Subject: Waterfall basin faucet for our washstand range

Hello,

We sell washstands to small hotels and guest bathrooms and want our own waterfall basin faucet: one hole, bright chrome, with the water in sight as it runs down an open spout and falls as a sheet. We expect to take 20,000 a year. Our aim is a cost of 40 euros each, packed, with hoses and fixings.

The basin has a 35 mm hole in a deck 10 to 30 mm thick. Under it the fitter has a clear space only 60 mm across. The wall is 55 mm behind the hole's centre, and trays on both sides leave a width of 70 mm. The doors of the mirror cabinet swing 215 mm above the deck, so nothing may reach higher, wherever the control stands. The water should leave at least 95 mm above the deck and 95 mm in front of the hole's centre. Our stop valves have G3/8 male threads.

Supplies run from 0.5 to 6 bar, with peaks of 8 bar, and hot water can reach 80 °C. We want no more than 6.5 L/min from 1 bar upwards, at any temperature, and at least 3 L/min at 0.5 bar. Everything the water touches must suit drinking water.

One control should set flow and temperature, need no more than 15 N of finger force, and stay where it is put. Guests should find yesterday's temperature when they open it again.

People lean on spouts: allow for 200 N downwards at the end. The complete set should weigh no more than 1.8 kg. The open part must drain after use, and no more than 10 ml may stay hidden inside. Our caretakers must be able to change the valve from above, with the faucet still on the basin.

Kind regards,
Purchasing, washstands

# The design

## What the washstand dictates

The trays, wall and cabinet doors leave a slim upright space. The open spout puts running water at the top, where the control must also go. Three cases size the parts:

- **Leaning on the spout:** 200 N at 108 mm gives 200 × 0.108 = 21.6 N m on the column.
- **Tipping on the deck:** the foot's front edge is 28 mm from the axis, so the fixing must hold 200 × (108 − 28) / 28 = 570 N.
- **Pressure:** 8 bar on everything as far as the valve's outlet. The spout is open to the air.

## Where the control can stand

| Option | Result |
|---|---|
| Lever on the side | A 70 mm rod starting at the column's 24.5 mm radius reaches about 95 mm sideways; 35 mm are allowed |
| Upright rod that twists for temperature | 1.2 N m on a 10 mm rod needs 120 N from each of two fingers |
| Upright rod that tilts both ways | Uses its whole length for both settings and stays inside the body's width |

The tilting rod wins. It needs a joystick cartridge: forward opens, back shuts, sideways mixes. I take a bought 25 mm ceramic one with its outlet in the base. It tilts 12.5° each way for flow and 15° each way for temperature, so the tip moves about 30 and 36 mm. Friction holds both settings, and the rod keeps its sideways lean when shut.

## Keeping the pool off the stem

The rod stands in a goblet that fills with water before it runs down the trough. The trough's floor starts 128.3 mm above the deck. At 5.7 L/min the water needs about 15 mm of head to pass, so it stands near 143.5 mm. This is an estimate to be tested.

A moving seal round the stem would wear. Instead, the nut that clamps the cartridge is also a dam: its wall is unbroken from a static O-ring up to its mouth at 151.8 mm, 8 mm above the water. Its top is a sphere of 15.25 mm radius about the pivot. A domed cap rides over it with 0.55 mm of room and still overlaps the mouth by 4° at the corners of travel. There the cap's rim dips into the pool; the nut keeps the water out.

This costs lever length. The pivot lies at 139.8 mm and the rod's tip 70 mm from it, just under the cabinet doors. A stiff cartridge of 1.2 N m then needs 1.2 / 0.07 = 17 N. Setting the cartridge 10 mm lower would allow an 80 mm lever and 15 N, but would put the nut's mouth at 141.8 mm, under water. So the lever stays at 70 mm and I order the cartridge with a highest torque of 1 N m, for flow and for temperature: 1 / 0.07 = 14.3 N with the rod upright.

## From the valve to the sheet

A regulator insert sits under the cartridge's outlet, after the mixing, so one insert limits hot, warm and cold alike to 5.7 L/min. The water then fans out under the seat and rises in front of the cartridge's cup through a quarter ring of 16 to 22 mm radius, about 180 mm². It slows to 95,000 / 180 = 530 mm/s before it spills into the trough. The goblet's floor falls 3° forward and the trough's underside bends down to 15°. The rising passage cannot drain; it keeps about 6 ml.

## A dry column

Cast waterways through the whole body would need long cores and a seal at every joint. I run two hoses up through the column into the underside of the head instead. Column, ring and foot stay dry inside, and their M46 x 1 threads need only threadlocker.

This also serves the cost aim. The casting is only the head, about 110 mm tall, while column and ring come from stock tube. Milling the head from solid would start with about 150 × 60 × 110 mm of brass, over 8 kg.

The trough's wall is 2.8 mm. It is weakest about 60 mm from the axis, as a channel 21 mm deep: 200 N at the lip gives 9.6 N m / 530 mm³ = 18 MPa. Between deck and head, the foot's spigot has the weakest section: 44.4 mm outside and 41 mm inside at its run-out groove, so 21.6 N m / 2,345 mm³ = 9 MPa.

## Clamping in a 60 mm space

A large nut tightened by spanner has no room to turn. Here the clamp nut is run up the M32 x 1.5 shank by hand, and two M4 screws through it press a steel washer against the deck. A screwdriver from below is enough.

The shank ends 52 mm below the deck. A 30 mm deck, 5 mm of washers, a 4 mm gap and the 8 mm nut take 47 mm.

The ring parts must also pass the hoses' swivel nuts. One hose has a 35 mm longer tail, so they pass one swivel at a time.

## Pieces and how they are made

| Piece | Material | Process |
|---|---|---|
| Head | cast brass CC754S, low-lead | gravity die cast round two sand cores, machined, polished, chromed |
| Foot | brass CW617N | hot forged, turned, chromed |
| Column, ring | brass C360 | turned from tube, chromed |
| Shank, clamp nut | brass C360 | turned from tube, left plain; clamp nut then drilled and tapped |
| Cartridge nut | brass CW617N, low-lead | turned, hexagon milled, chromed |
| Lever | brass C360 | turned from 12 mm bar, chromed |
| Cap | brass C260, 1.2 mm | blanked, domed, pierced, chromed |
| Steel washer | S355, 3 mm | stamped, zinc plated |
| Gasket, rubber washer | EPDM, 2 mm | cut from sheet on a steel-rule die |

At 20,000 a year a permanent casting die and forging dies can be spread over enough pieces. The casting asks for even walls, so a dry hollow runs round the back and sides of the cup and the hoses' rib is cored out behind the ports. The seat and the cartridge's bore carry 1 mm of stock for machining.

Cartridge, regulator, hoses, O-rings and screws are bought. Cartridge and hoses are rated for 10 bar and 90 °C.

## Putting it together

1. Drop in the regulator and lower the cartridge until its pegs enter the seat. Add the neck O-ring, then the nut with its own O-ring.
2. Lay the cap on the stem and screw on the lever by hand.
3. Join shank, foot and column.
4. Feed the hoses through this stand and the ring, spigot first. With both hanging low, tighten the hoses in the head and test for leaks.
5. Run ring and stand up, screw the stand to the head, and lay in the gasket.
6. At the basin, pass the washers and clamp nut over the hoses and tighten from below.

For service, lever and cap come off by hand and a 24 mm box spanner frees the nut. Cartridge and regulator lift out upwards.

## Check against the brief

| Target | Verdict |
|---|---|
| Height 215 mm | Met: 210 mm at the lever's highest position |
| Width 70 mm; wall at 55 mm | Met: about 61 mm wide, 40 mm to the rear |
| Water 95 mm up, 95 mm out | Met: over 105 mm for both |
| 35 mm hole, deck 10 to 30 mm | Met: 32 mm shank, 5 mm of it to spare on the thickest deck |
| 60 mm space below | The parts fit: largest ring 50 mm. Spinning the nut up with only 5 mm round it for fingertips is to be tested |
| G3/8 valves | Thread met: G3/8 swivel nuts on both hoses. As drawn they end 83 and 118 mm below the deck's top; their length must be settled once the buyer tells us where the valves sit |
| 8 bar, 80 °C | Met by rating for cartridge, regulator and hoses; the head and its O-rings are to be tested |
| At most 6.5 L/min | Rated 5.7 L/min, which leaves 0.8 L/min for the regulator's tolerance; to be measured from 1 to 8 bar, cold and hot |
| 3 L/min at 0.5 bar | Not shown: the regulator's 2.8 mm opening at 3 bar would pass only 5.7 × √(0.5 / 3) = 2.3 L/min. It must open wider at low pressure; to be checked on its maker's curve and tested, also all hot and all cold |
| Drinking water | To be tested; low-lead brass and EPDM chosen |
| Finger force 15 N | Met only at the rod's very tip with the cartridge's limit of 1 N m: at full flow the tilted rod's arm for temperature is 70 × cos 12.5° = 68 mm, and 1 / 0.068 = 14.7 N. From 2 mm below the tip it passes 15 N, and a finger presses lower, so the torque limit in the order must come down to about 0.85 N m, which gives 14.5 N at 10 mm below the tip. The bought cartridges' torque is to be measured |
| Settings stay, temperature kept | To be tested, also with the loosest cartridges; disc friction holds them |
| 200 N on the spout | Stresses met by calculation: 18 MPa in the trough, 9 MPa in the foot, while both brasses yield above 100 MPa. The clamp's hold at 570 N is to be tested |
| 1.8 kg | Estimated 1.56 kg with hoses; to be weighed |
| Open part drains, 10 ml hidden | To be tested; about 6 ml expected inside |
| Valve changed from above | Met |
| Visible sheet of water | To be tested |
| Bright chrome | Met on all visible metal |
| 40 euros | Not costed; prices for all pieces, assembly and packing are still to be added up before release. Tube parts, a short casting and a bought valve serve it |

Two weak spots remain. The lever hangs on the cartridge's M6 thread: a 100 N knock at the tip would bend it with 5.4 N m, about 500 MPa at the thread's root if the joint opens, and the stem would probably bend. Before release the cartridge needs a stem of stronger steel, which yields well above 500 MPa. The clamp nut also passes a swivel nut and the other hose with 0.1 mm to spare as they hang and 0.8 mm when pushed together, so the fitter must guide it over with a flat of the swivel nut turned to the other hose; a corner there would jam it. This is to be tried with the bought hoses.

design.py (build123d, millimetres) builds the pieces and their assembly, and ends with product, the parts list, where each made piece names the folder of its shop programs. Its other words: bodies: what moves as one, the first standing still; joins: how the copies of a body hold; joints: a tree, each at 0 in the pose drawn; holds_by: the pair that keeps a setting, or hand, or load; stops: copies that meet at the end of a range; loops: pins that close a linkage; order: each copy with the way it comes from, and how far; show: about six seconds of the product at work; stands: false if it is held, hung or bolted down; mounted: what a wall, door or bench holds; along: threaded on before the wire is fixed; yearly: how many are made in a year; spec: the ratings, loads, sizes and flows of such a product.

FILE: design.py
"""Waterfall basin mixer with a joystick lever. Heights count from the top of the basin's deck; the trough points along +x."""
from functools import cache
from math import asin, cos, degrees, exp, hypot, log1p, pi, radians, sin, sqrt, tan

from build123d import *


# Column, ring and foot
COLUMN_D = 49
JOINT_D, JOINT_PITCH, JOINT_L = 46, 1, 8  # M46 x 1 at both ends of the column
COLUMN_BORE, SPIGOT_BORE = 45, 40
RELIEF_W, RELIEF_DEPTH, UNDERCUT, LEAD = 2, 0.8, 0.2, 0.7  # run-out grooves and lead-ins of threads
EDGE, DRILL_POINT = 0.3, 118
FOOT_D, FOOT_H, FOOT_RIM = 56, 21, 3.5
WAIST_D, WAIST_Z, BEAD_D, BEAD_R, BEAD_UNDER = 48.5, 12.5, 52.5, 1.5, 35
RING_Z, RING_H, RING_TOP_D, RING_LOW_D, RING_TOP_R, RING_LOW_R = 79.5, 7.5, 52, 50.5, 1.2, 0.6
RING_BORE, COLUMN_THREAD = JOINT_D + 0.15, JOINT_L + 2
COLUMN_H = RING_Z - FOOT_H

# Head: a neck that flares into a goblet, and a half-round trough blended into it
NECK_Z, NECK_TAPER, WALL = RING_Z + RING_H, 1.2, 2.8
FLARE_Z, FLARE_EASE, FLARE_SIDE, FLARE_BACK = 142.5, 2.5, 8.5, 15  # above this the goblet widens and leans back by these angles
BELL_Z, BELL_EASE, BELL = 173, 4, 0.65  # above this it loses that share of its flare
KEEL_Z, KEEL_BEND_X, KEEL_EASE, KEEL_FALL = 125.5, 47.5, 8, 15  # the trough's underside leaves level, then falls
TROUGH_R, TROUGH_TAPER, ROOT_X, ROOT_EASE, BLEND = 29.5, 5.2, 18, 8, 4  # behind its root it closes into the goblet
RIM = [(-50, 185.5), (0, 167), (50, 147), (80, 133.5), (98, 124), (107.5, 114), (108, 100)]  # side view, from behind the goblet to under the lip
RIM_R = 0.8
LEVELS = [NECK_Z, *range(94, 124, 7), *range(126, 150, 2), *range(150, 181, 3)]  # where the loft's sections cross the axis
LOFT_FALL, LOFT_FAN_Z = 0.5, 136.5  # they fan out to this slope, which they reach at this height

# Ceramic joystick cartridge, 25 mm, with its outlet in the base and an M6 stem: its standard faces
CART_D, CART_H, CART_NECK_D, CART_NECK_H, CART_TOP_D, CART_TOP_H = 25, 24.4, 19, 30.4, 16.5, 33.4
PIVOT_H, STEM_D, STEM_SHOULDER, STEM_THREAD_D, STEM_PITCH, STEM_TO = 28.3, 8, 15.2, 6, 1, 26.5
PORT_D, PORTS, OUTLET_D, OUTLET = 6, [(-4.75, -4.75), (-4.75, 4.75)], 5.5, [(5.5, 0)]
PEG_D, PEG_L, PEG_HOLE, PEG_DEPTH, PEG_LEAD, PEGS = 3, 2.5, 3.2, 3, 0.6, [(4, -8), (4, 8)]  # the stem opens toward the pegs
TILT, SWING = 12.5, 15  # each way from upright: back shuts and forward opens; the user's left is hot and right is cold
LEAN = 3.5
DISC_Z, DISC_TOP, DISC_D, DISC_ROOM, BALL_D, ARM, TIP_D, PIN_D, PLAY = 13, 20.8, 16.4, 22.6, 13, 9, 3, 3, 0.05  # its inside
CARRIER_Z, CARRIER_T, CARRIER_L, CARRIER_W, CARRIER_TRACK = 20, 1.6, 14, 12, 17
DISC_PORT_D, DISC_PORTS, NOTCH_X, NOTCH_W, NOTCH_H = 4, [(-1, -2.5), (-1, 2.5)], -0.6, 5, 3.5
REGULATOR_D, REGULATOR_H, REGULATOR_BORE, REGULATOR_PLAY = 7, 4, 2.8, 0.1  # flow regulator insert under the outlet, with its opening at 3 bar

# Inside the head: a cup that holds the cartridge, hung in the goblet's floor, with a tower for the nut
SEAT_Z, FLOOR_T, STOCK, END_STOCK, CAST_R = 111.5, 6.5, 1, 1.6, 1.5
GUIDE_D, GUIDE_Z, CUP_D, TOWER_D, TOWER_FROM, TOWER_Z = 25.5, 126.5, 32, 36, 125, 139.5
SHELF_Z, SHELF_FALL, DISH = 129.5, 3, [(16.5, 4), (19, 0), (21.5, 0), (28, 6.5)]  # the goblet's floor drains forward
HOLLOW_FROM, HOLLOW_TO, HOLLOW_W, HOLLOW_ANGLE = 91, 123.5, 6, 56  # the dry hollow round the cup, from this angle off the front
FAN_Z, FAN_ANGLE, FAN_R = 100, 45, 4  # the outlet passage fans out under the seat and rises in front of the cup
NUT_D, NUT_PITCH, SEAL_BORE, SEAL_DEPTH, BORE_LEAD, BORE_LEAD_ANGLE = 30, 1, 30.6, 4.7, 1, 30  # M30 x 1
HOSE_Z, HOSE_D, HOSE_PITCH, HOSE_THREAD, HOSE_DEPTH = 86, 10, 1, 14, 15.6  # M10 x 1 tap hoses
HOSE_SEAL_D, HOSE_SEAL_L, HOSE_LEAD, SPOT_D, RIB_W = 10.5, 7, 0.6, 36, 21
RIB_TAPER, RELIEF_SPAN = 14, 25  # the hoses' rib thins toward the seat, so that it freezes from there to the feeder
HOSES = [(-3, -7.5), (-3, 7.5)]  # cold and hot
SPIGOT_Z = RING_Z - JOINT_L
PIVOT_Z = SEAT_Z + PIVOT_H
PORT_Z = HOSE_Z + HOSE_DEPTH - 2

# Cartridge nut: its top is a sphere about the pivot, with a hexagon cut in it. Its mouth lies 8 mm above the running water
NUT_SKIRT, NUT_SEAL_TO, NUT_LIP_TO, NUT_THREAD, NUT_PLAY, SEAL_LEAD = 6.2, 14.8, 16.5, 5.1, 0.2, 0.6
GROOVE_D, GROOVE_W, NUT_LAND_D = 27.6, 2.65, 30.5  # for O-ring 27 x 2
NUT_AF, NUT_HEX_FROM, NUT_MOUTH = 24, 10.5, 18
NUT_Z = SEAT_Z + CART_H - NUT_SKIRT
NUT_PIVOT = PIVOT_Z - NUT_Z
NUT_H = NUT_PIVOT + sqrt(NUT_LAND_D ** 2 - NUT_MOUTH ** 2) / 2 - EDGE

# Cap and lever. Heights count from the pivot.
CAP_R, CAP_T = 17, 1.2
CAP_RIM, CAP_HOLE = 7.5, STEM_THREAD_D + 0.2
ROD_TOP_D, ROD_ROOT_D, ROD_TO, ROD_EDGE = 11, 9, 70, 0.4
ROD_THREAD, ROD_HOLE = 12.5, 15.5  # M6
ROD_FROM = STEM_SHOULDER + CAP_T

# Deck fixing, for a 35 mm hole in a deck up to 35 thick
SHANK_D, SHANK_PITCH, SHANK_BORE, SHANK_L, SHANK_TOP, SHANK_LEAD = 32, 1.5, 27, 65, 13, 1
FOOT_LIP, FOOT_LIP_D, FOOT_RELIEF_W, FOOT_BORE = 2.5, 28, 3.15, 41
GASKET_D, GASKET_BORE, RUBBER_T, RECESS_D, RECESS = 51, 44, 2, 52, 1.6
WASHER_D, WASHER_BORE, WASHER_T, DECK_T = 50, 32.5, 3, 20
CLAMP_D, CLAMP_H, CLAMP_GAP, SCREW_D, SCREW_L, SCREWS = 49.5, 8, 4, 4, 16, [(-20.5, 0), (20.5, 0)]
WASHER_Z = -DECK_T - RUBBER_T - WASHER_T

# Hoses, DN6, one with a short tail and one with a long tail
NOSE_L, NOSE_D, NOSE_GROOVE_D, NOSE_GROOVE_W, NOSE_SEALS, COLLAR_D, COLLAR_H = 12.5, 10.3, 8.1, 2.2, (2.2, 5.1), 13, 1.5
HOSE_AF, HEX_L, FERRULE_D, FERRULE_L, BRAID_D, HOSE_BORE, TAILS = 11, 5, 11.5, 13, 9.5, 5.5, (0, 35)
G38_D, G38_PITCH, G38_L, SWIVEL_AF, SWIVEL_L = 16.662, 1.337, 8, 19, 12  # G3/8 swivel nut
HOSE_L = 169
DECK_Z = HOSE_L + TAILS[1] - HOSE_Z  # above the long hose's end

UP = (Align.CENTER, Align.CENTER, Align.MIN)
DOWN = (Align.CENTER, Align.CENTER, Align.MAX)


def slope(angle):
    return tan(radians(angle))


def ramp(u, ease):
    """Nothing before 0 and u after it, with the corner eased."""
    return ease * log1p(exp(u / ease))


def off_skin(x, y, z):
    """How far a point lies outside the blended skin of goblet and trough."""
    flare = ramp(z - FLARE_Z, FLARE_EASE) - BELL * ramp(z - BELL_Z, BELL_EASE)
    goblet_r = COLUMN_D / 2 + (z - NECK_Z) * slope(NECK_TAPER) + flare * slope(FLARE_SIDE)
    goblet = hypot(x + flare * slope(FLARE_BACK), y) - goblet_r
    trough_r = TROUGH_R - x * slope(TROUGH_TAPER)
    keel = KEEL_Z - ramp(x - KEEL_BEND_X, KEEL_EASE) * slope(KEEL_FALL)
    trough = hypot(ramp(ROOT_X - x, ROOT_EASE), y, min(z - keel - trough_r, 0)) - trough_r
    return goblet - ramp(goblet - trough, BLEND)


def skin_section(level, inset):
    """A slanted section of the head that crosses the axis at level, inset from the skin."""
    fall = LOFT_FALL * sin(min((level - NECK_Z) / (LOFT_FAN_Z - NECK_Z), 1) * pi / 2) ** 2

    def reach(x0, dx, dy):
        low, high = 0, 250
        while high - low > 1e-7:
            mid = (low + high) / 2
            x = x0 + dx * mid
            low, high = (mid, high) if off_skin(x, dy * mid, level - fall * x) < -inset else (low, mid)
        return low

    back, front = reach(0, -1, 0), reach(0, 1, 0)
    xs = [back * u + (front - back) * max(u, 0) ** 3 for u in (-cos(k * pi / 24) for k in range(25))]
    side = [(x, reach(x, 0, 1), level - fall * x) for x in xs[1:-1]]
    points = [(-back, 0, level + fall * back), *side, (front, 0, level - fall * front), *((x, -y, z) for x, y, z in side[::-1])]
    across = (0, side[0][1], 0)
    return Wire(Edge.make_spline([*points, points[0]], [across, across], parameters=list(range(len(points) + 1)), scale=False))


@cache
def skin(inset):
    """Neck, goblet and trough as one solid, before the rim is cut."""
    return Solid.make_loft([skin_section(level, inset) for level in LEVELS])


def round_at(z0, z1, d, mode=Mode.ADD, at=((0, 0),)):
    """An upright boss or hole between two heights."""
    with Locations(*[(x, y, z0) for x, y in at]):
        Cylinder(d / 2, z1 - z0, align=UP, mode=mode)


@cache
def head_casting():
    """The head as it leaves the die, with stock on spigot, rib, seat and tower."""
    cup, tower = CUP_D / 2, TOWER_D / 2
    with BuildPart() as outlet:
        with BuildSketch(Plane.XY.offset(FAN_Z)) as fan:
            Polygon((0, 0), (COLUMN_D, -COLUMN_D * slope(FAN_ANGLE)), (COLUMN_D, COLUMN_D * slope(FAN_ANGLE)), align=None)
            fillet(fan.vertices().sort_by(Axis.X)[0], FAN_R)
        extrude(amount=TOWER_Z)
        fillet(outlet.faces().sort_by(Axis.Z)[0].edges(), CAST_R)
    with BuildPart() as floor:  # the goblet's dished floor and all under it, with cup and tower
        with BuildSketch(Plane.XZ) as dish:
            Polygon((0, -SHELF_Z), (DISH[-1][0], -SHELF_Z), *DISH[::-1], (0, DISH[0][1]), align=None)
            fillet(dish.vertices().filter_by_position(Axis.Y, -EDGE, EDGE), CAST_R)
        add(revolve(axis=Axis.Z, mode=Mode.PRIVATE).moved(Location((0, 0, SHELF_Z), (0, SHELF_FALL, 0))))
        add(outlet.part, mode=Mode.SUBTRACT)
        with BuildSketch(Plane.XZ) as section:
            low, top = SEAT_Z - FLOOR_T, TOWER_Z + STOCK
            Polygon((0, low), (cup, low), (cup, TOWER_FROM - 2 * (tower - cup)), (tower, TOWER_FROM), (tower, top), (0, top), align=None)
            fillet(section.vertices().sort_by_distance((cup, low))[0], CAST_R)
        revolve(axis=Axis.Z)
        round_at(SEAT_Z + STOCK, top, GUIDE_D - 2 * STOCK, Mode.SUBTRACT)
        round_at(GUIDE_Z + STOCK, top, NUT_D - NUT_PITCH - 2 * STOCK, Mode.SUBTRACT)
    with BuildPart() as waterway:  # the cartridge's pocket, outlet passage, goblet and trough
        add(skin(WALL))
        add(floor.part, mode=Mode.SUBTRACT)
    with BuildPart() as hollow:  # keeps the walls of cup and neck even
        with BuildSketch(Plane.XZ.rotated((0, 0, HOLLOW_ANGLE))), Locations((cup, HOLLOW_FROM)):
            Rectangle(HOLLOW_W, HOLLOW_TO - HOLLOW_FROM, align=Align.MIN)
        revolve(axis=Axis.Z, revolution_arc=360 - 2 * HOLLOW_ANGLE)
        fillet(hollow.edges(), CAST_R)
    with BuildPart() as dry_side:
        round_at(SPIGOT_Z - END_STOCK, FAN_Z - WALL, SPIGOT_BORE)
        with Locations((HOSES[0][0], 0, HOSE_Z - STOCK)):  # rib that takes the hoses
            Box(RIB_W, COLUMN_D, SEAT_Z - HOSE_Z, align=UP, mode=Mode.SUBTRACT)
        fillet(dry_side.edges().filter_by_position(Axis.Z, HOSE_Z, SEAT_Z), CAST_R)
        with BuildSketch(Plane.XZ) as relief:  # cores out the metal behind the ports, up to the seat's floor
            back, low, top = HOSES[0][0] - RIB_W / 2, HOSE_Z + HOSE_SEAL_L, SEAT_Z - FLOOR_T
            Polygon((-cup - CAST_R, low), (back, low), (back + (top - low) * slope(RIB_TAPER), top), (-cup - CAST_R, top), align=None)
            fillet(relief.vertices().sort_by(Axis.X)[-1], CAST_R)
        extrude(amount=RELIEF_SPAN / 2, both=True)
        add(hollow.part)
    with BuildPart() as head:
        add(skin(0))
        add(waterway.part, mode=Mode.SUBTRACT)
        with BuildSketch(Plane.XZ):
            with BuildLine():
                Spline(*RIM)
                Polyline(RIM[-1], (200, NECK_Z - 10), (200, 220), (RIM[0][0], 220), RIM[0])
            make_face()
        extrude(amount=50, both=True, mode=Mode.SUBTRACT)
        fillet([e for e in head.edges(Select.LAST) if e.length > 20], RIM_R)
        round_at(SPIGOT_Z - END_STOCK, NECK_Z, JOINT_D + 2 * STOCK)
        chamfer(head.edges().sort_by(Axis.Z)[0], STOCK / 2, 5)  # draft on the spigot's end
        add(dry_side.part, mode=Mode.SUBTRACT)
    return head.part


@cache
def make_head():
    with BuildPart() as head:
        add(head_casting())
        with BuildSketch(Plane.XZ):  # the spigot that carries the ring and screws into the column
            r, top = JOINT_D / 2, RING_Z + RELIEF_W / 2
            Polygon((0, SPIGOT_Z), (r - LEAD, SPIGOT_Z), (r, SPIGOT_Z + LEAD), (r, top - RELIEF_W), (r - RELIEF_DEPTH, top - RELIEF_W), (r - RELIEF_DEPTH, top),
                    (r, top), (r, NECK_Z), (COLUMN_D, NECK_Z), (COLUMN_D, 0), (0, 0), align=None)
        revolve(axis=Axis.Z, mode=Mode.SUBTRACT)
        with BuildSketch(Plane.XZ):  # seat, the bore that guides the cartridge onto its pegs, nut thread and O-ring bore
            guide, r, step, lead = GUIDE_D / 2, SEAL_BORE / 2, TOWER_Z - SEAL_DEPTH, BORE_LEAD * slope(BORE_LEAD_ANGLE)
            Polygon((0, SEAT_Z), (guide, SEAT_Z), (guide, GUIDE_Z - BORE_LEAD), (guide + lead, GUIDE_Z), (NUT_D / 2, GUIDE_Z), (NUT_D / 2, step), (r, step),
                    (r, TOWER_Z - BORE_LEAD), (r + lead, TOWER_Z), (0, TOWER_Z), align=None)
        revolve(axis=Axis.Z, mode=Mode.SUBTRACT)
        round_at(TOWER_Z, TOWER_Z + STOCK, TOWER_D + STOCK, Mode.SUBTRACT)
        round_at(HOSE_Z - STOCK, HOSE_Z, SPOT_D, Mode.SUBTRACT)
        round_at(HOSE_Z, HOSE_Z + HOSE_SEAL_L, HOSE_SEAL_D, Mode.SUBTRACT, HOSES)
        with Locations(*[(x, y, HOSE_Z) for x, y in HOSES]):  # lead-ins for the hoses' O-rings
            Cone(HOSE_SEAL_D / 2 + HOSE_LEAD * slope(BORE_LEAD_ANGLE), HOSE_SEAL_D / 2, HOSE_LEAD, align=UP, mode=Mode.SUBTRACT)
        round_at(HOSE_Z, HOSE_Z + HOSE_THREAD, HOSE_D, Mode.SUBTRACT, HOSES)
        round_at(HOSE_Z, HOSE_Z + HOSE_DEPTH, HOSE_D - HOSE_PITCH, Mode.SUBTRACT, HOSES)
        round_at(PORT_Z, SEAT_Z, PORT_D, Mode.SUBTRACT, PORTS)
        round_at(SEAT_Z - FLOOR_T, SEAT_Z, OUTLET_D, Mode.SUBTRACT, OUTLET)
        round_at(SEAT_Z - REGULATOR_H - REGULATOR_PLAY, SEAT_Z, REGULATOR_D, Mode.SUBTRACT, OUTLET)
        round_at(SEAT_Z - PEG_DEPTH, SEAT_Z, PEG_HOLE, Mode.SUBTRACT, PEGS)
        with Locations(*[(x, y, SEAT_Z) for x, y in PEGS]):
            Cone(PEG_HOLE / 2, PEG_HOLE / 2 + PEG_LEAD, PEG_LEAD / slope(DRILL_POINT / 2), align=DOWN, mode=Mode.SUBTRACT)
    return head.part


def make_ring():
    with BuildPart() as ring:
        with BuildSketch(Plane.XZ) as section:
            Polygon((RING_BORE / 2, 0), (RING_LOW_D / 2, 0), (RING_TOP_D / 2, RING_H), (RING_BORE / 2, RING_H), align=None)
            low, top = section.vertices().sort_by(Axis.X)[-2:]
            fillet(top, RING_TOP_R)
            fillet(low, RING_LOW_R)
        revolve(axis=Axis.Z)
    return ring.part


def make_column():
    with BuildPart() as column:
        round_at(0, COLUMN_H, COLUMN_D)
        chamfer(column.edges().filter_by(GeomType.CIRCLE), EDGE)
        round_at(0, COLUMN_H, COLUMN_BORE, Mode.SUBTRACT)
        round_at(0, COLUMN_THREAD, JOINT_D, Mode.SUBTRACT)
        round_at(COLUMN_H - COLUMN_THREAD, COLUMN_H, JOINT_D, Mode.SUBTRACT)
    return column.part


def make_foot():
    r, top, bead = JOINT_D / 2, FOOT_H + JOINT_L, Vector(BEAD_D / 2 - BEAD_R, FOOT_H - BEAD_R)
    with BuildPart() as foot:
        with BuildSketch(Plane.XZ):
            with BuildLine():
                under_bead = bead + Vector(BEAD_R, 0).rotate(Axis.Z, -BEAD_UNDER)
                Polyline((0, 0), (FOOT_D / 2 - EDGE, 0), (FOOT_D / 2, EDGE), (FOOT_D / 2, FOOT_RIM))
                ThreePointArc((FOOT_D / 2, FOOT_RIM), (WAIST_D / 2, WAIST_Z), under_bead)
                CenterArc(bead, BEAD_R, -BEAD_UNDER, 90 + BEAD_UNDER)
                Polyline((bead.X, FOOT_H), (r - RELIEF_DEPTH, FOOT_H), (r - RELIEF_DEPTH, FOOT_H + RELIEF_W), (r, FOOT_H + RELIEF_W),
                         (r, top - LEAD), (r - LEAD, top), (0, top), (0, 0))
            make_face()
        revolve(axis=Axis.Z)
        round_at(0, RECESS, RECESS_D, Mode.SUBTRACT)
        round_at(0, SHANK_TOP, SHANK_D, Mode.SUBTRACT)
        round_at(SHANK_TOP - FOOT_RELIEF_W, SHANK_TOP, SHANK_D + 2 * UNDERCUT, Mode.SUBTRACT)
        round_at(0, top, FOOT_LIP_D, Mode.SUBTRACT)
        round_at(SHANK_TOP + FOOT_LIP, top, FOOT_BORE, Mode.SUBTRACT)
    return foot.part


def make_cartridge_nut():
    """Clamps the cartridge; its wall is unbroken from the O-ring up to the mouth, and keeps the water off the stem."""
    r, land, groove_top = NUT_D / 2, NUT_LAND_D / 2, NUT_THREAD + GROOVE_W
    with BuildPart() as nut:
        with BuildSketch(Plane.XZ):
            with BuildLine():
                Polyline((0, NUT_PIVOT + land), (0, 0), (r - LEAD, 0), (r, LEAD), (r, NUT_THREAD), (GROOVE_D / 2, NUT_THREAD), (GROOVE_D / 2, groove_top),
                         (land, groove_top), (land, NUT_PIVOT))
                CenterArc((0, NUT_PIVOT), land, 0, 90)
            make_face()
        revolve(axis=Axis.Z)
        split(bisect_by=Plane.XY.offset(NUT_H), keep=Keep.BOTTOM)
        round_at(0, NUT_SKIRT, CART_D + NUT_PLAY, Mode.SUBTRACT)
        round_at(0, NUT_SEAL_TO, CART_NECK_D + NUT_PLAY, Mode.SUBTRACT)
        round_at(0, NUT_H, CART_TOP_D + NUT_PLAY, Mode.SUBTRACT)
        round_at(NUT_LIP_TO, NUT_H, NUT_MOUTH, Mode.SUBTRACT)
        chamfer(nut.edges().filter_by_position(Axis.Z, NUT_SKIRT - 0.1, NUT_SKIRT + 0.1).sort_by(SortBy.LENGTH)[0], SEAL_LEAD)
        with BuildSketch(Plane.XY.offset(NUT_HEX_FROM)):  # hexagon for a box spanner
            Circle(NUT_D)
            RegularPolygon(NUT_AF / 2, 6, major_radius=False, mode=Mode.SUBTRACT)
        extrude(amount=NUT_H, mode=Mode.SUBTRACT)
    return nut.part


def make_cap():
    """A dome with a flat crown, clamped on the stem by the lever. It rides over the nut and covers its mouth in every setting."""
    with BuildPart() as cap:
        for r, crown, mode in ((CAP_R, ROD_FROM, Mode.ADD), (CAP_R - CAP_T, STEM_SHOULDER, Mode.SUBTRACT)):
            Sphere(r, arc_size1=0, arc_size2=degrees(asin(crown / r)), align=None, mode=mode)
        split(bisect_by=Plane.XY.offset(CAP_RIM))
        round_at(0, CAP_R, CAP_HOLE, Mode.SUBTRACT)
    return cap.part

def make_lever():
    """A tapered rod, screwed hand-tight on the stem. It only tilts, so nothing unscrews it in use."""
    with BuildPart() as lever:
        with Locations((0, 0, ROD_FROM)):
            Cone(ROD_ROOT_D / 2, ROD_TOP_D / 2, ROD_TO - ROD_FROM, align=UP)
        fillet(lever.edges().sort_by(Axis.Z)[-1], ROD_EDGE)
        round_at(ROD_FROM, ROD_FROM + ROD_THREAD, STEM_THREAD_D, Mode.SUBTRACT)
        round_at(ROD_FROM, ROD_FROM + ROD_HOLE, STEM_THREAD_D - STEM_PITCH, Mode.SUBTRACT)
    return lever.part


def make_shank():
    with BuildPart() as shank:
        round_at(-SHANK_L, 0, SHANK_D)
        chamfer(shank.edges().filter_by(GeomType.CIRCLE), SHANK_LEAD)
        round_at(-SHANK_L, 0, SHANK_BORE, Mode.SUBTRACT)
    return shank.part

def make_clamp_nut():
    """Knurled; it is run up by hand, and its two screws then press the washers against the deck."""
    with BuildPart() as nut:
        round_at(0, CLAMP_H, CLAMP_D)
        chamfer(nut.edges().filter_by(GeomType.CIRCLE), LEAD)
        round_at(0, CLAMP_H, SHANK_D, Mode.SUBTRACT)
        round_at(0, CLAMP_H, SCREW_D, Mode.SUBTRACT, SCREWS)
    return nut.part


def flat_ring(d, bore, thickness):
    with BuildPart() as ring:
        round_at(0, thickness, d)
        round_at(0, thickness, bore, Mode.SUBTRACT)
    return ring.part


def make_foot_gasket():
    return flat_ring(GASKET_D, GASKET_BORE, RUBBER_T)


def make_rubber_washer():
    return flat_ring(WASHER_D, SHANK_D, RUBBER_T)


def make_steel_washer():
    return flat_ring(WASHER_D, WASHER_BORE, WASHER_T)


# Bought parts


def make_cartridge_housing():
    """Housing and fixed disc. Mixed water leaves through the base; the sides of the gate in its top end the swing."""
    with BuildPart() as housing:
        round_at(0, CART_H, CART_D)
        round_at(CART_H, CART_NECK_H, CART_NECK_D)
        round_at(CART_NECK_H, CART_TOP_H, CART_TOP_D)
        round_at(-PEG_L, 0, PEG_D, at=PEGS)
        round_at(DISC_Z, DISC_TOP + PLAY, DISC_ROOM, Mode.SUBTRACT)
        with Locations((0, 0, CARRIER_Z)):
            Box(CARRIER_L + 2 * PLAY, CARRIER_TRACK, CARRIER_T + PLAY, align=UP, mode=Mode.SUBTRACT)
        round_at(0, DISC_Z, OUTLET_D, Mode.SUBTRACT, OUTLET)
        for port, disc_port in zip(PORTS, DISC_PORTS):
            with BuildSketch(), Locations(port):
                Circle(PORT_D / 2)
            with BuildSketch(Plane.XY.offset(DISC_Z)), Locations(disc_port):
                Circle(DISC_PORT_D / 2)
            loft(mode=Mode.SUBTRACT)
        round_at(DISC_Z, PIVOT_H - BALL_D / 4, STEM_D + 2, Mode.SUBTRACT)
        with Locations((0, 0, PIVOT_H)):
            Sphere(BALL_D / 2 + PLAY, mode=Mode.SUBTRACT)
            Cylinder(PIN_D / 2 + PLAY, BALL_D + PIN_D + 2 * PLAY, rotation=(0, 90, 0), mode=Mode.SUBTRACT)
            for side in (-1, 1):
                with Locations(Rot(side * SWING, 0, 0)):
                    Box(STEM_D + 3, STEM_D, BALL_D, align=UP, mode=Mode.SUBTRACT)
    return housing.part


def make_cartridge_holder():
    """A ball that swings sideways on its trunnions and carries the stem's pin; its window ends the tilt."""
    with BuildPart() as holder:
        Sphere(BALL_D / 2)
        Cylinder(PIN_D / 2, BALL_D + PIN_D, rotation=(0, 90, 0))
        with BuildSketch(Plane.XZ):
            for side in (-1, 1):
                Rectangle(STEM_D, 2 * BALL_D, rotation=side * TILT)
            Circle(PIN_D / 2, mode=Mode.SUBTRACT)
        extrude(amount=STEM_D / 2 + PLAY, both=True, mode=Mode.SUBTRACT)
    return holder.part


def make_cartridge_stem():
    with BuildPart() as stem:
        round_at(0, STEM_SHOULDER, STEM_D)
        round_at(STEM_SHOULDER, STEM_TO, STEM_THREAD_D)
        round_at(-PIN_D, 0, STEM_D)
        with Locations((0, 0, -ARM)):
            Cone(TIP_D / 4, STEM_D / 4, ARM - PIN_D, align=UP)
            Sphere(TIP_D / 2)
        Cylinder(PIN_D / 2 + PLAY, STEM_D, rotation=(90, 0, 0), mode=Mode.SUBTRACT)
    return stem.part


def make_cartridge_carrier():
    """Slides sideways in the housing's track, and guides the disc fore and aft."""
    with BuildPart() as carrier:
        Box(CARRIER_L, CARRIER_W, CARRIER_T, align=UP)
        round_at(0, CARRIER_T, STEM_D, Mode.SUBTRACT)
    return carrier.part


def make_cartridge_disc():
    """The moving disc. Its notch uncovers the ports as it slides back, and one more than the other as it slides sideways."""
    with BuildPart() as disc:
        round_at(DISC_Z, DISC_TOP, DISC_D)
        round_at(PIVOT_H - ARM - TIP_D / 2 - EDGE, DISC_TOP, TIP_D + 2 * PLAY, Mode.SUBTRACT)
        with Locations((0, 0, CARRIER_Z)):
            Box(DISC_D, CARRIER_W + 2 * PLAY, CARRIER_T, align=UP, mode=Mode.SUBTRACT)
        with Locations((NOTCH_X, 0, DISC_Z)):
            Box(DISC_D, NOTCH_W, NOTCH_H, align=(Align.MIN, Align.CENTER, Align.MIN), mode=Mode.SUBTRACT)
    return disc.part


def make_flow_regulator():
    return flat_ring(REGULATOR_D - REGULATOR_PLAY, REGULATOR_BORE, REGULATOR_H)


def make_hose(tail):
    """Braided tap hose: M10 x 1 spigot above z = 0, G3/8 swivel nut at the far end."""
    hexagon, end = -COLLAR_H - tail - HEX_L, -HOSE_L - tail
    with BuildPart() as hose:
        round_at(0, NOSE_L, HOSE_D)
        round_at(0, HOSE_SEAL_L - 0.5, NOSE_D)
        for z in NOSE_SEALS:
            round_at(z - NOSE_GROOVE_W / 2, z + NOSE_GROOVE_W / 2, NOSE_D, Mode.SUBTRACT)
        round_at(0, NOSE_L, NOSE_GROOVE_D)
        round_at(-COLLAR_H, 0, COLLAR_D)
        round_at(end, 0, BRAID_D)
        for z in (hexagon - FERRULE_L, end + SWIVEL_L):
            round_at(z, z + FERRULE_L, FERRULE_D)
        for z, flats, length in ((hexagon, HOSE_AF, HEX_L), (end, SWIVEL_AF, SWIVEL_L)):
            with BuildSketch(Plane.XY.offset(z)):
                RegularPolygon(flats / 2, 6, major_radius=False)
            extrude(amount=length)
        round_at(end, end + G38_L, G38_D, Mode.SUBTRACT)
        round_at(end, NOSE_L, HOSE_BORE, Mode.SUBTRACT)
    return hose.part


def make_o_ring(bore, cord):
    with BuildPart() as ring:
        Torus((bore + cord) / 2, cord / 2)
    return ring.part


def make_clamp_screw():
    """ISO 7045 pan head."""
    with BuildPart() as screw:
        round_at(0, 3.1, 8)
        fillet(screw.edges().sort_by(Axis.Z)[-1], 1.6)
        round_at(-SCREW_L, 0, SCREW_D)
        with Locations((0, 0, 3.1)):
            for turn in (0, 90):
                Box(4.4, 1, 2, rotation=(0, 0, turn), align=DOWN, mode=Mode.SUBTRACT)
    return screw.part


if __name__ == "__main__":
    deck = Pos(0, 0, DECK_Z)
    seat = deck * Pos(0, 0, SEAT_Z)
    pivot = deck * Pos(0, 0, PIVOT_Z) * Rot(0, -LEAN, 0)
    hose_seal, screw = make_o_ring(7.5, 1.5), make_clamp_screw()
    assembly = Compound(children=[
        deck * make_head(),  # Head-1
        deck * Pos(0, 0, RING_Z) * make_ring(),  # Ring-1
        deck * Pos(0, 0, FOOT_H) * make_column(),  # Column-1
        deck * make_foot(),  # Foot-1
        seat * Pos(*OUTLET[0], -REGULATOR_H - REGULATOR_PLAY) * make_flow_regulator(),  # Flow regulator-1
        seat * make_cartridge_housing(),  # Cartridge housing-1
        seat * Pos(0, 0, PIVOT_H) * make_cartridge_holder(),  # Cartridge holder-1
        seat * Pos(0, 0, CARRIER_Z) * make_cartridge_carrier(),  # Cartridge carrier-1
        seat * Pos(ARM * sin(radians(LEAN)), 0, 0) * make_cartridge_disc(),  # Cartridge disc-1
        pivot * make_cartridge_stem(),  # Cartridge stem-1
        seat * Pos(0, 0, CART_NECK_H + 1.1) * make_o_ring(15.6, 1.78),  # Neck O-ring-1
        deck * Pos(0, 0, NUT_Z) * make_cartridge_nut(),  # Cartridge nut-1
        deck * Pos(0, 0, NUT_Z + NUT_THREAD + GROOVE_W / 2) * make_o_ring(27, 2),  # Nut O-ring-1
        pivot * make_cap(),  # Cap-1
        pivot * make_lever(),  # Lever-1
        deck * Pos(0, 0, SHANK_TOP) * make_shank(),  # Shank-1
        deck * Pos(0, 0, RECESS - RUBBER_T) * make_foot_gasket(),  # Foot gasket-1
        deck * Pos(0, 0, WASHER_Z + WASHER_T) * make_rubber_washer(),  # Rubber washer-1
        deck * Pos(0, 0, WASHER_Z) * make_steel_washer(),  # Steel washer-1
        deck * Pos(0, 0, WASHER_Z - CLAMP_GAP - CLAMP_H) * make_clamp_nut(),  # Clamp nut-1
        *[deck * Pos(x, y, WASHER_Z - SCREW_L) * Rot(180, 0, 0) * screw for x, y in SCREWS],  # Clamp screw
        deck * Pos(*HOSES[0], HOSE_Z) * make_hose(TAILS[0]),  # Hose-1
        deck * Pos(*HOSES[1], HOSE_Z) * make_hose(TAILS[1]),  # Long hose-1
        *[deck * Pos(x, y, HOSE_Z + z) * hose_seal for x, y in HOSES for z in NOSE_SEALS],  # Hose O-ring
    ])


def thread(male, d, pitch, z0, z1, at=(0, 0)):
    return {"male": male, "d": d, "pitch": pitch, "from": [*at, z0], "to": [*at, z1]}


def hose(kind, tail):
    """An EPDM hose in stainless braid with brass ends, which bends."""
    end = -HOSE_L - tail
    return {"bought": f"braided tap hose DN6, M10x1 {kind} tail to G3/8, 10 bar 90 C", "material": "stainless steel 304", "finish": "stainless steel", "grams": 60,
            "threads": [thread(True, HOSE_D, HOSE_PITCH, HOSE_SEAL_L, NOSE_L), thread(False, G38_D, G38_PITCH, end, end + G38_L)]}


def over_hoses(z):
    """The way off the shank for a ring at z: down, then aside to pass one swivel nut after the other."""
    x, y = HOSES[0]
    short_end = HOSE_Z - HOSE_L
    return [[0, 0, short_end + SWIVEL_L + 1 - z], [x, y + PASS_OFFSET, 0], [0, 0, -SWIVEL_L - CLAMP_H - 2], [0, -2 * y - PASS_OFFSET, 0], [0, 0, -TAILS[1]]]


def plated(folder, material, *threads):
    return {"folder": folder, "material": material, "finish": "chrome", "threads": threads}


def plain(folder, material, *threads):
    return {"folder": folder, "material": material, "finish": "brass", "threads": threads}


CARTRIDGE = "ceramic disc joystick mixing valve cartridge 25 mm, with base seals and sealed ball stem M6, 10 bar 90 C, torque at most 1 N m for flow and for temperature"
CARTRIDGE_PARTS = ["Cartridge housing-1", "Cartridge holder-1", "Cartridge carrier-1", "Cartridge disc-1", "Cartridge stem-1"]
HOSE_COPIES = ["Hose-1", "Long hose-1"]
PASS_OFFSET = 4.6  # from a swivel nut's axis to the middle of the 30.3 circle round it and the other hose
SEAL = {"material": "rubber EPDM", "finish": "black rubber"}
OPEN, SHUT = LEAN + TILT, LEAN - TILT
ROD_WAY = [-sin(radians(LEAN)), 0, cos(radians(LEAN))]
PIVOT = Vector(0, 0, DECK_Z + PIVOT_Z)
TIP = PIVOT - Vector(ROD_WAY) * ARM

product = {
    "name": "Waterfall basin mixer",
    "yearly": 20000,
    "pieces": {
        # The brass that the water touches (head, cartridge nut) is the low-lead drinking-water kind of its grade
        "Head": plated("head", "brass CC754S", thread(True, JOINT_D, JOINT_PITCH, SPIGOT_Z, RING_Z - RELIEF_W / 2), thread(False, NUT_D, NUT_PITCH, GUIDE_Z + 1.5 * NUT_PITCH, TOWER_Z - SEAL_DEPTH),
                       *(thread(False, HOSE_D, HOSE_PITCH, HOSE_Z + HOSE_SEAL_L, HOSE_Z + HOSE_THREAD, at) for at in HOSES)),
        "Ring": plated("ring", "brass C360"),
        "Column": plated("column", "brass C360", thread(False, JOINT_D, JOINT_PITCH, 0, COLUMN_THREAD), thread(False, JOINT_D, JOINT_PITCH, COLUMN_H - COLUMN_THREAD, COLUMN_H)),
        "Foot": plated("foot", "brass CW617N", thread(True, JOINT_D, JOINT_PITCH, FOOT_H + RELIEF_W, FOOT_H + JOINT_L), thread(False, SHANK_D, SHANK_PITCH, RECESS, SHANK_TOP - FOOT_RELIEF_W)),
        "Cap": plated("cap", "brass C260"),
        "Lever": plated("lever", "brass C360", thread(False, STEM_THREAD_D, STEM_PITCH, ROD_FROM, ROD_FROM + ROD_THREAD)),
        "Cartridge nut": plated("cartridge_nut", "brass CW617N", thread(True, NUT_D, NUT_PITCH, 0, NUT_THREAD)),
        "Shank": plain("shank", "brass C360", thread(True, SHANK_D, SHANK_PITCH, -SHANK_L, 0)),
        "Clamp nut": plain("clamp_nut", "brass C360", thread(False, SHANK_D, SHANK_PITCH, 0, CLAMP_H)),
        "Steel washer": {"folder": "steel_washer", "material": "structural steel S355", "finish": "zinc steel"},
        "Rubber washer": {"folder": "rubber_washer", **SEAL},
        "Foot gasket": {"folder": "foot_gasket", **SEAL},
        "Cartridge housing": {"bought": CARTRIDGE, "material": "PA6-GF30", "finish": "blue plastic", "grams": 12},
        "Cartridge holder": {"bought": CARTRIDGE, "material": "acetal (POM)", "finish": "white plastic", "grams": 1},
        "Cartridge carrier": {"bought": CARTRIDGE, "material": "acetal (POM)", "finish": "white plastic", "grams": 1},
        "Cartridge disc": {"bought": CARTRIDGE, "material": "ceramic", "finish": "white plastic", "grams": 5},
        "Cartridge stem": {"bought": CARTRIDGE, "material": "stainless steel 304", "finish": "stainless steel", "grams": 10,
                           "threads": [thread(True, STEM_THREAD_D, STEM_PITCH, STEM_SHOULDER, STEM_TO)]},
        "Flow regulator": {"bought": "pressure-compensating flow regulator insert 7 x 4, 5.7 L/min, 10 bar 90 C", "material": "acetal (POM)", "finish": "green plastic", "grams": 0.2},
        "Hose": hose("short", TAILS[0]),
        "Long hose": hose("long", TAILS[1]),
        "Neck O-ring": {"bought": "ORING 15.6x1.78", **SEAL},
        "Nut O-ring": {"bought": "ORING 27x2", **SEAL},
        "Hose O-ring": {"bought": "ORING 7.5x1.5", **SEAL},
        "Clamp screw": {"bought": f"ISO7045 M{SCREW_D}x{SCREW_L}", "material": "stainless steel 304", "finish": "stainless steel"},
    },
    "bodies": {"body": ["Head-1"], "holder": ["Cartridge holder-1"], "carrier": ["Cartridge carrier-1"], "disc": ["Cartridge disc-1"],
               "lever": ["Cartridge stem-1", "Cap-1", "Lever-1"]},
    "joins": [["Head-1", "Column-1", "glue"], ["Column-1", "Foot-1", "glue"], ["Foot-1", "Shank-1", "glue"]],  # threadlocker in their threads
    "joints": [
        # What keeps both settings is the friction between the cartridge's discs and at its seals
        {"name": "mix", "type": "hinge", "on": "body", "moves": "holder", "at": PIVOT, "axis": [1, 0, 0], "range": [-SWING, SWING],
         "holds_by": ["Cartridge holder-1", "Cartridge housing-1"]},
        {"name": "flow", "type": "hinge", "on": "holder", "moves": "lever", "at": PIVOT, "axis": [0, 1, 0], "range": [SHUT, OPEN],
         "holds_by": ["Cartridge stem-1", "Cartridge holder-1"]},
        {"name": "carrier", "type": "slide", "on": "body", "moves": "carrier", "at": TIP, "axis": [0, 1, 0]},
        {"name": "disc", "type": "slide", "on": "carrier", "moves": "disc", "at": TIP, "axis": [-1, 0, 0]},
    ],
    "loops": [{"between": ["disc", "lever"], "type": "slot", "at": TIP, "axis": [0, 1, 0], "along": [0, 0, 1]}],
    "stops": [*({"joint": "flow", "at": a, "between": ["Cartridge stem-1", "Cartridge holder-1"]} for a in (SHUT, OPEN)),
              *({"joint": "mix", "at": a, "between": ["Cartridge stem-1", "Cartridge housing-1"]} for a in (-SWING, SWING))],
    "order": [
        {"put": ["Head-1"]},
        {"put": ["Flow regulator-1"], "from": [0, 0, 1], "travel": 80},
        {"put": CARTRIDGE_PARTS, "from": [0, 0, 1], "travel": 80},
        {"put": ["Neck O-ring-1"], "from": [0, 0, 1], "travel": 50},
        {"group": "nut", "steps": [{"put": ["Cartridge nut-1"]}, {"put": ["Nut O-ring-1"], "from": [0, 0, -1], "travel": 12}]},
        {"put": ["@nut"], "from": [0, 0, 1], "travel": 60},
        {"put": ["Cap-1"], "from": ROD_WAY, "travel": 45},
        {"put": ["Lever-1"], "from": ROD_WAY, "travel": 30},
        {"group": "stand", "steps": [{"put": ["Foot-1"]}, {"put": ["Shank-1"], "from": [0, 0, -1], "travel": 20}, {"put": ["Column-1"], "from": [0, 0, 1], "travel": 20}]},
        # The hoses are fed through stand and ring, spigot first. These hang well down on them while a slotted 11 mm box spanner tightens each hose, and are then run up and screwed on
        *(step for n, copy in enumerate(HOSE_COPIES) for step in (
            {"group": f"hose {n + 1}", "steps": [{"put": [copy]}, *({"put": [f"Hose O-ring-{2 * n + k}"], "from": [0, 0, 1], "travel": 15} for k in (1, 2))]},
            {"put": [f"@hose {n + 1}"], "path": [[0, 0, -35], [0, 6 * HOSES[n][1], 0]]})),
        {"put": ["Ring-1"], "from": [0, 0, -1], "travel": 210},
        {"put": ["@stand"], "along": "Hose-1"},
        {"put": ["Foot gasket-1"], "from": [0, 0, -1], "travel": 125},
        {"put": ["Rubber washer-1"], "path": over_hoses(WASHER_Z + WASHER_T)},
        {"put": ["Steel washer-1"], "path": over_hoses(WASHER_Z)},
        {"put": ["Clamp nut-1"], "path": over_hoses(WASHER_Z - CLAMP_GAP - CLAMP_H)},
        {"put": ["Clamp screw-1", "Clamp screw-2"], "from": [0, 0, -1], "travel": 25},
    ],
    "show": [{"move": {"flow": flow, "mix": mix}, "seconds": seconds}
             for flow, mix, seconds in ((SHUT, 0, 0.6), (OPEN, 0, 1.1), (OPEN, SWING, 1), (OPEN, -SWING, 1.4), (OPEN, 0, 0.8), (SHUT, 0, 1.1))],
    "spec": {
        "size": [149, 61, 328],
        "mates": [*([copy, "G3/8"] for copy in HOSE_COPIES), ["Shank-1", "M32x1.5"]],
        "work": [{"drive": drive, "by": "finger", "out": out, "travel": 2 * ARM * sin(radians(angle)), "newtons": 60}
                 for drive, out, angle in (("flow", "disc", TILT), ("mix", "carrier", SWING))],
        "loads": [{"joint": "flow", "newtons": 100}, {"joint": "mix", "newtons": 100},
                  {"on": "Head-1", "newtons": 200, "way": [0, 0, -1], "at": [RIM[4][0], 0, DECK_Z + KEEL_Z - 10]}, *({"in": copy, "bar": 10} for copy in HOSE_COPIES)],
        # From each hose to the top of the outlet passage; the narrowest place is the regulator, after the mixing. From there the water runs down the open trough
        "flows": [{"of": "water", "bar": 6, "in": [x, y, DECK_Z + HOSE_Z - HOSE_L + SWIVEL_L - tail], "out": [20.5, 0, DECK_Z + TOWER_FROM - 3], "bore": REGULATOR_BORE,
                   "open": {"flow": OPEN, "mix": side * SWING}, "shut": {"flow": SHUT, "mix": side * SWING}} for (x, y), tail, side in zip(HOSES, TAILS, (-1, 1))],
    },
    "stands": False,
    "mounted": ["Foot-1", "Foot gasket-1", "Rubber washer-1"],  # the basin's deck, which is clamped between them, is no piece
}
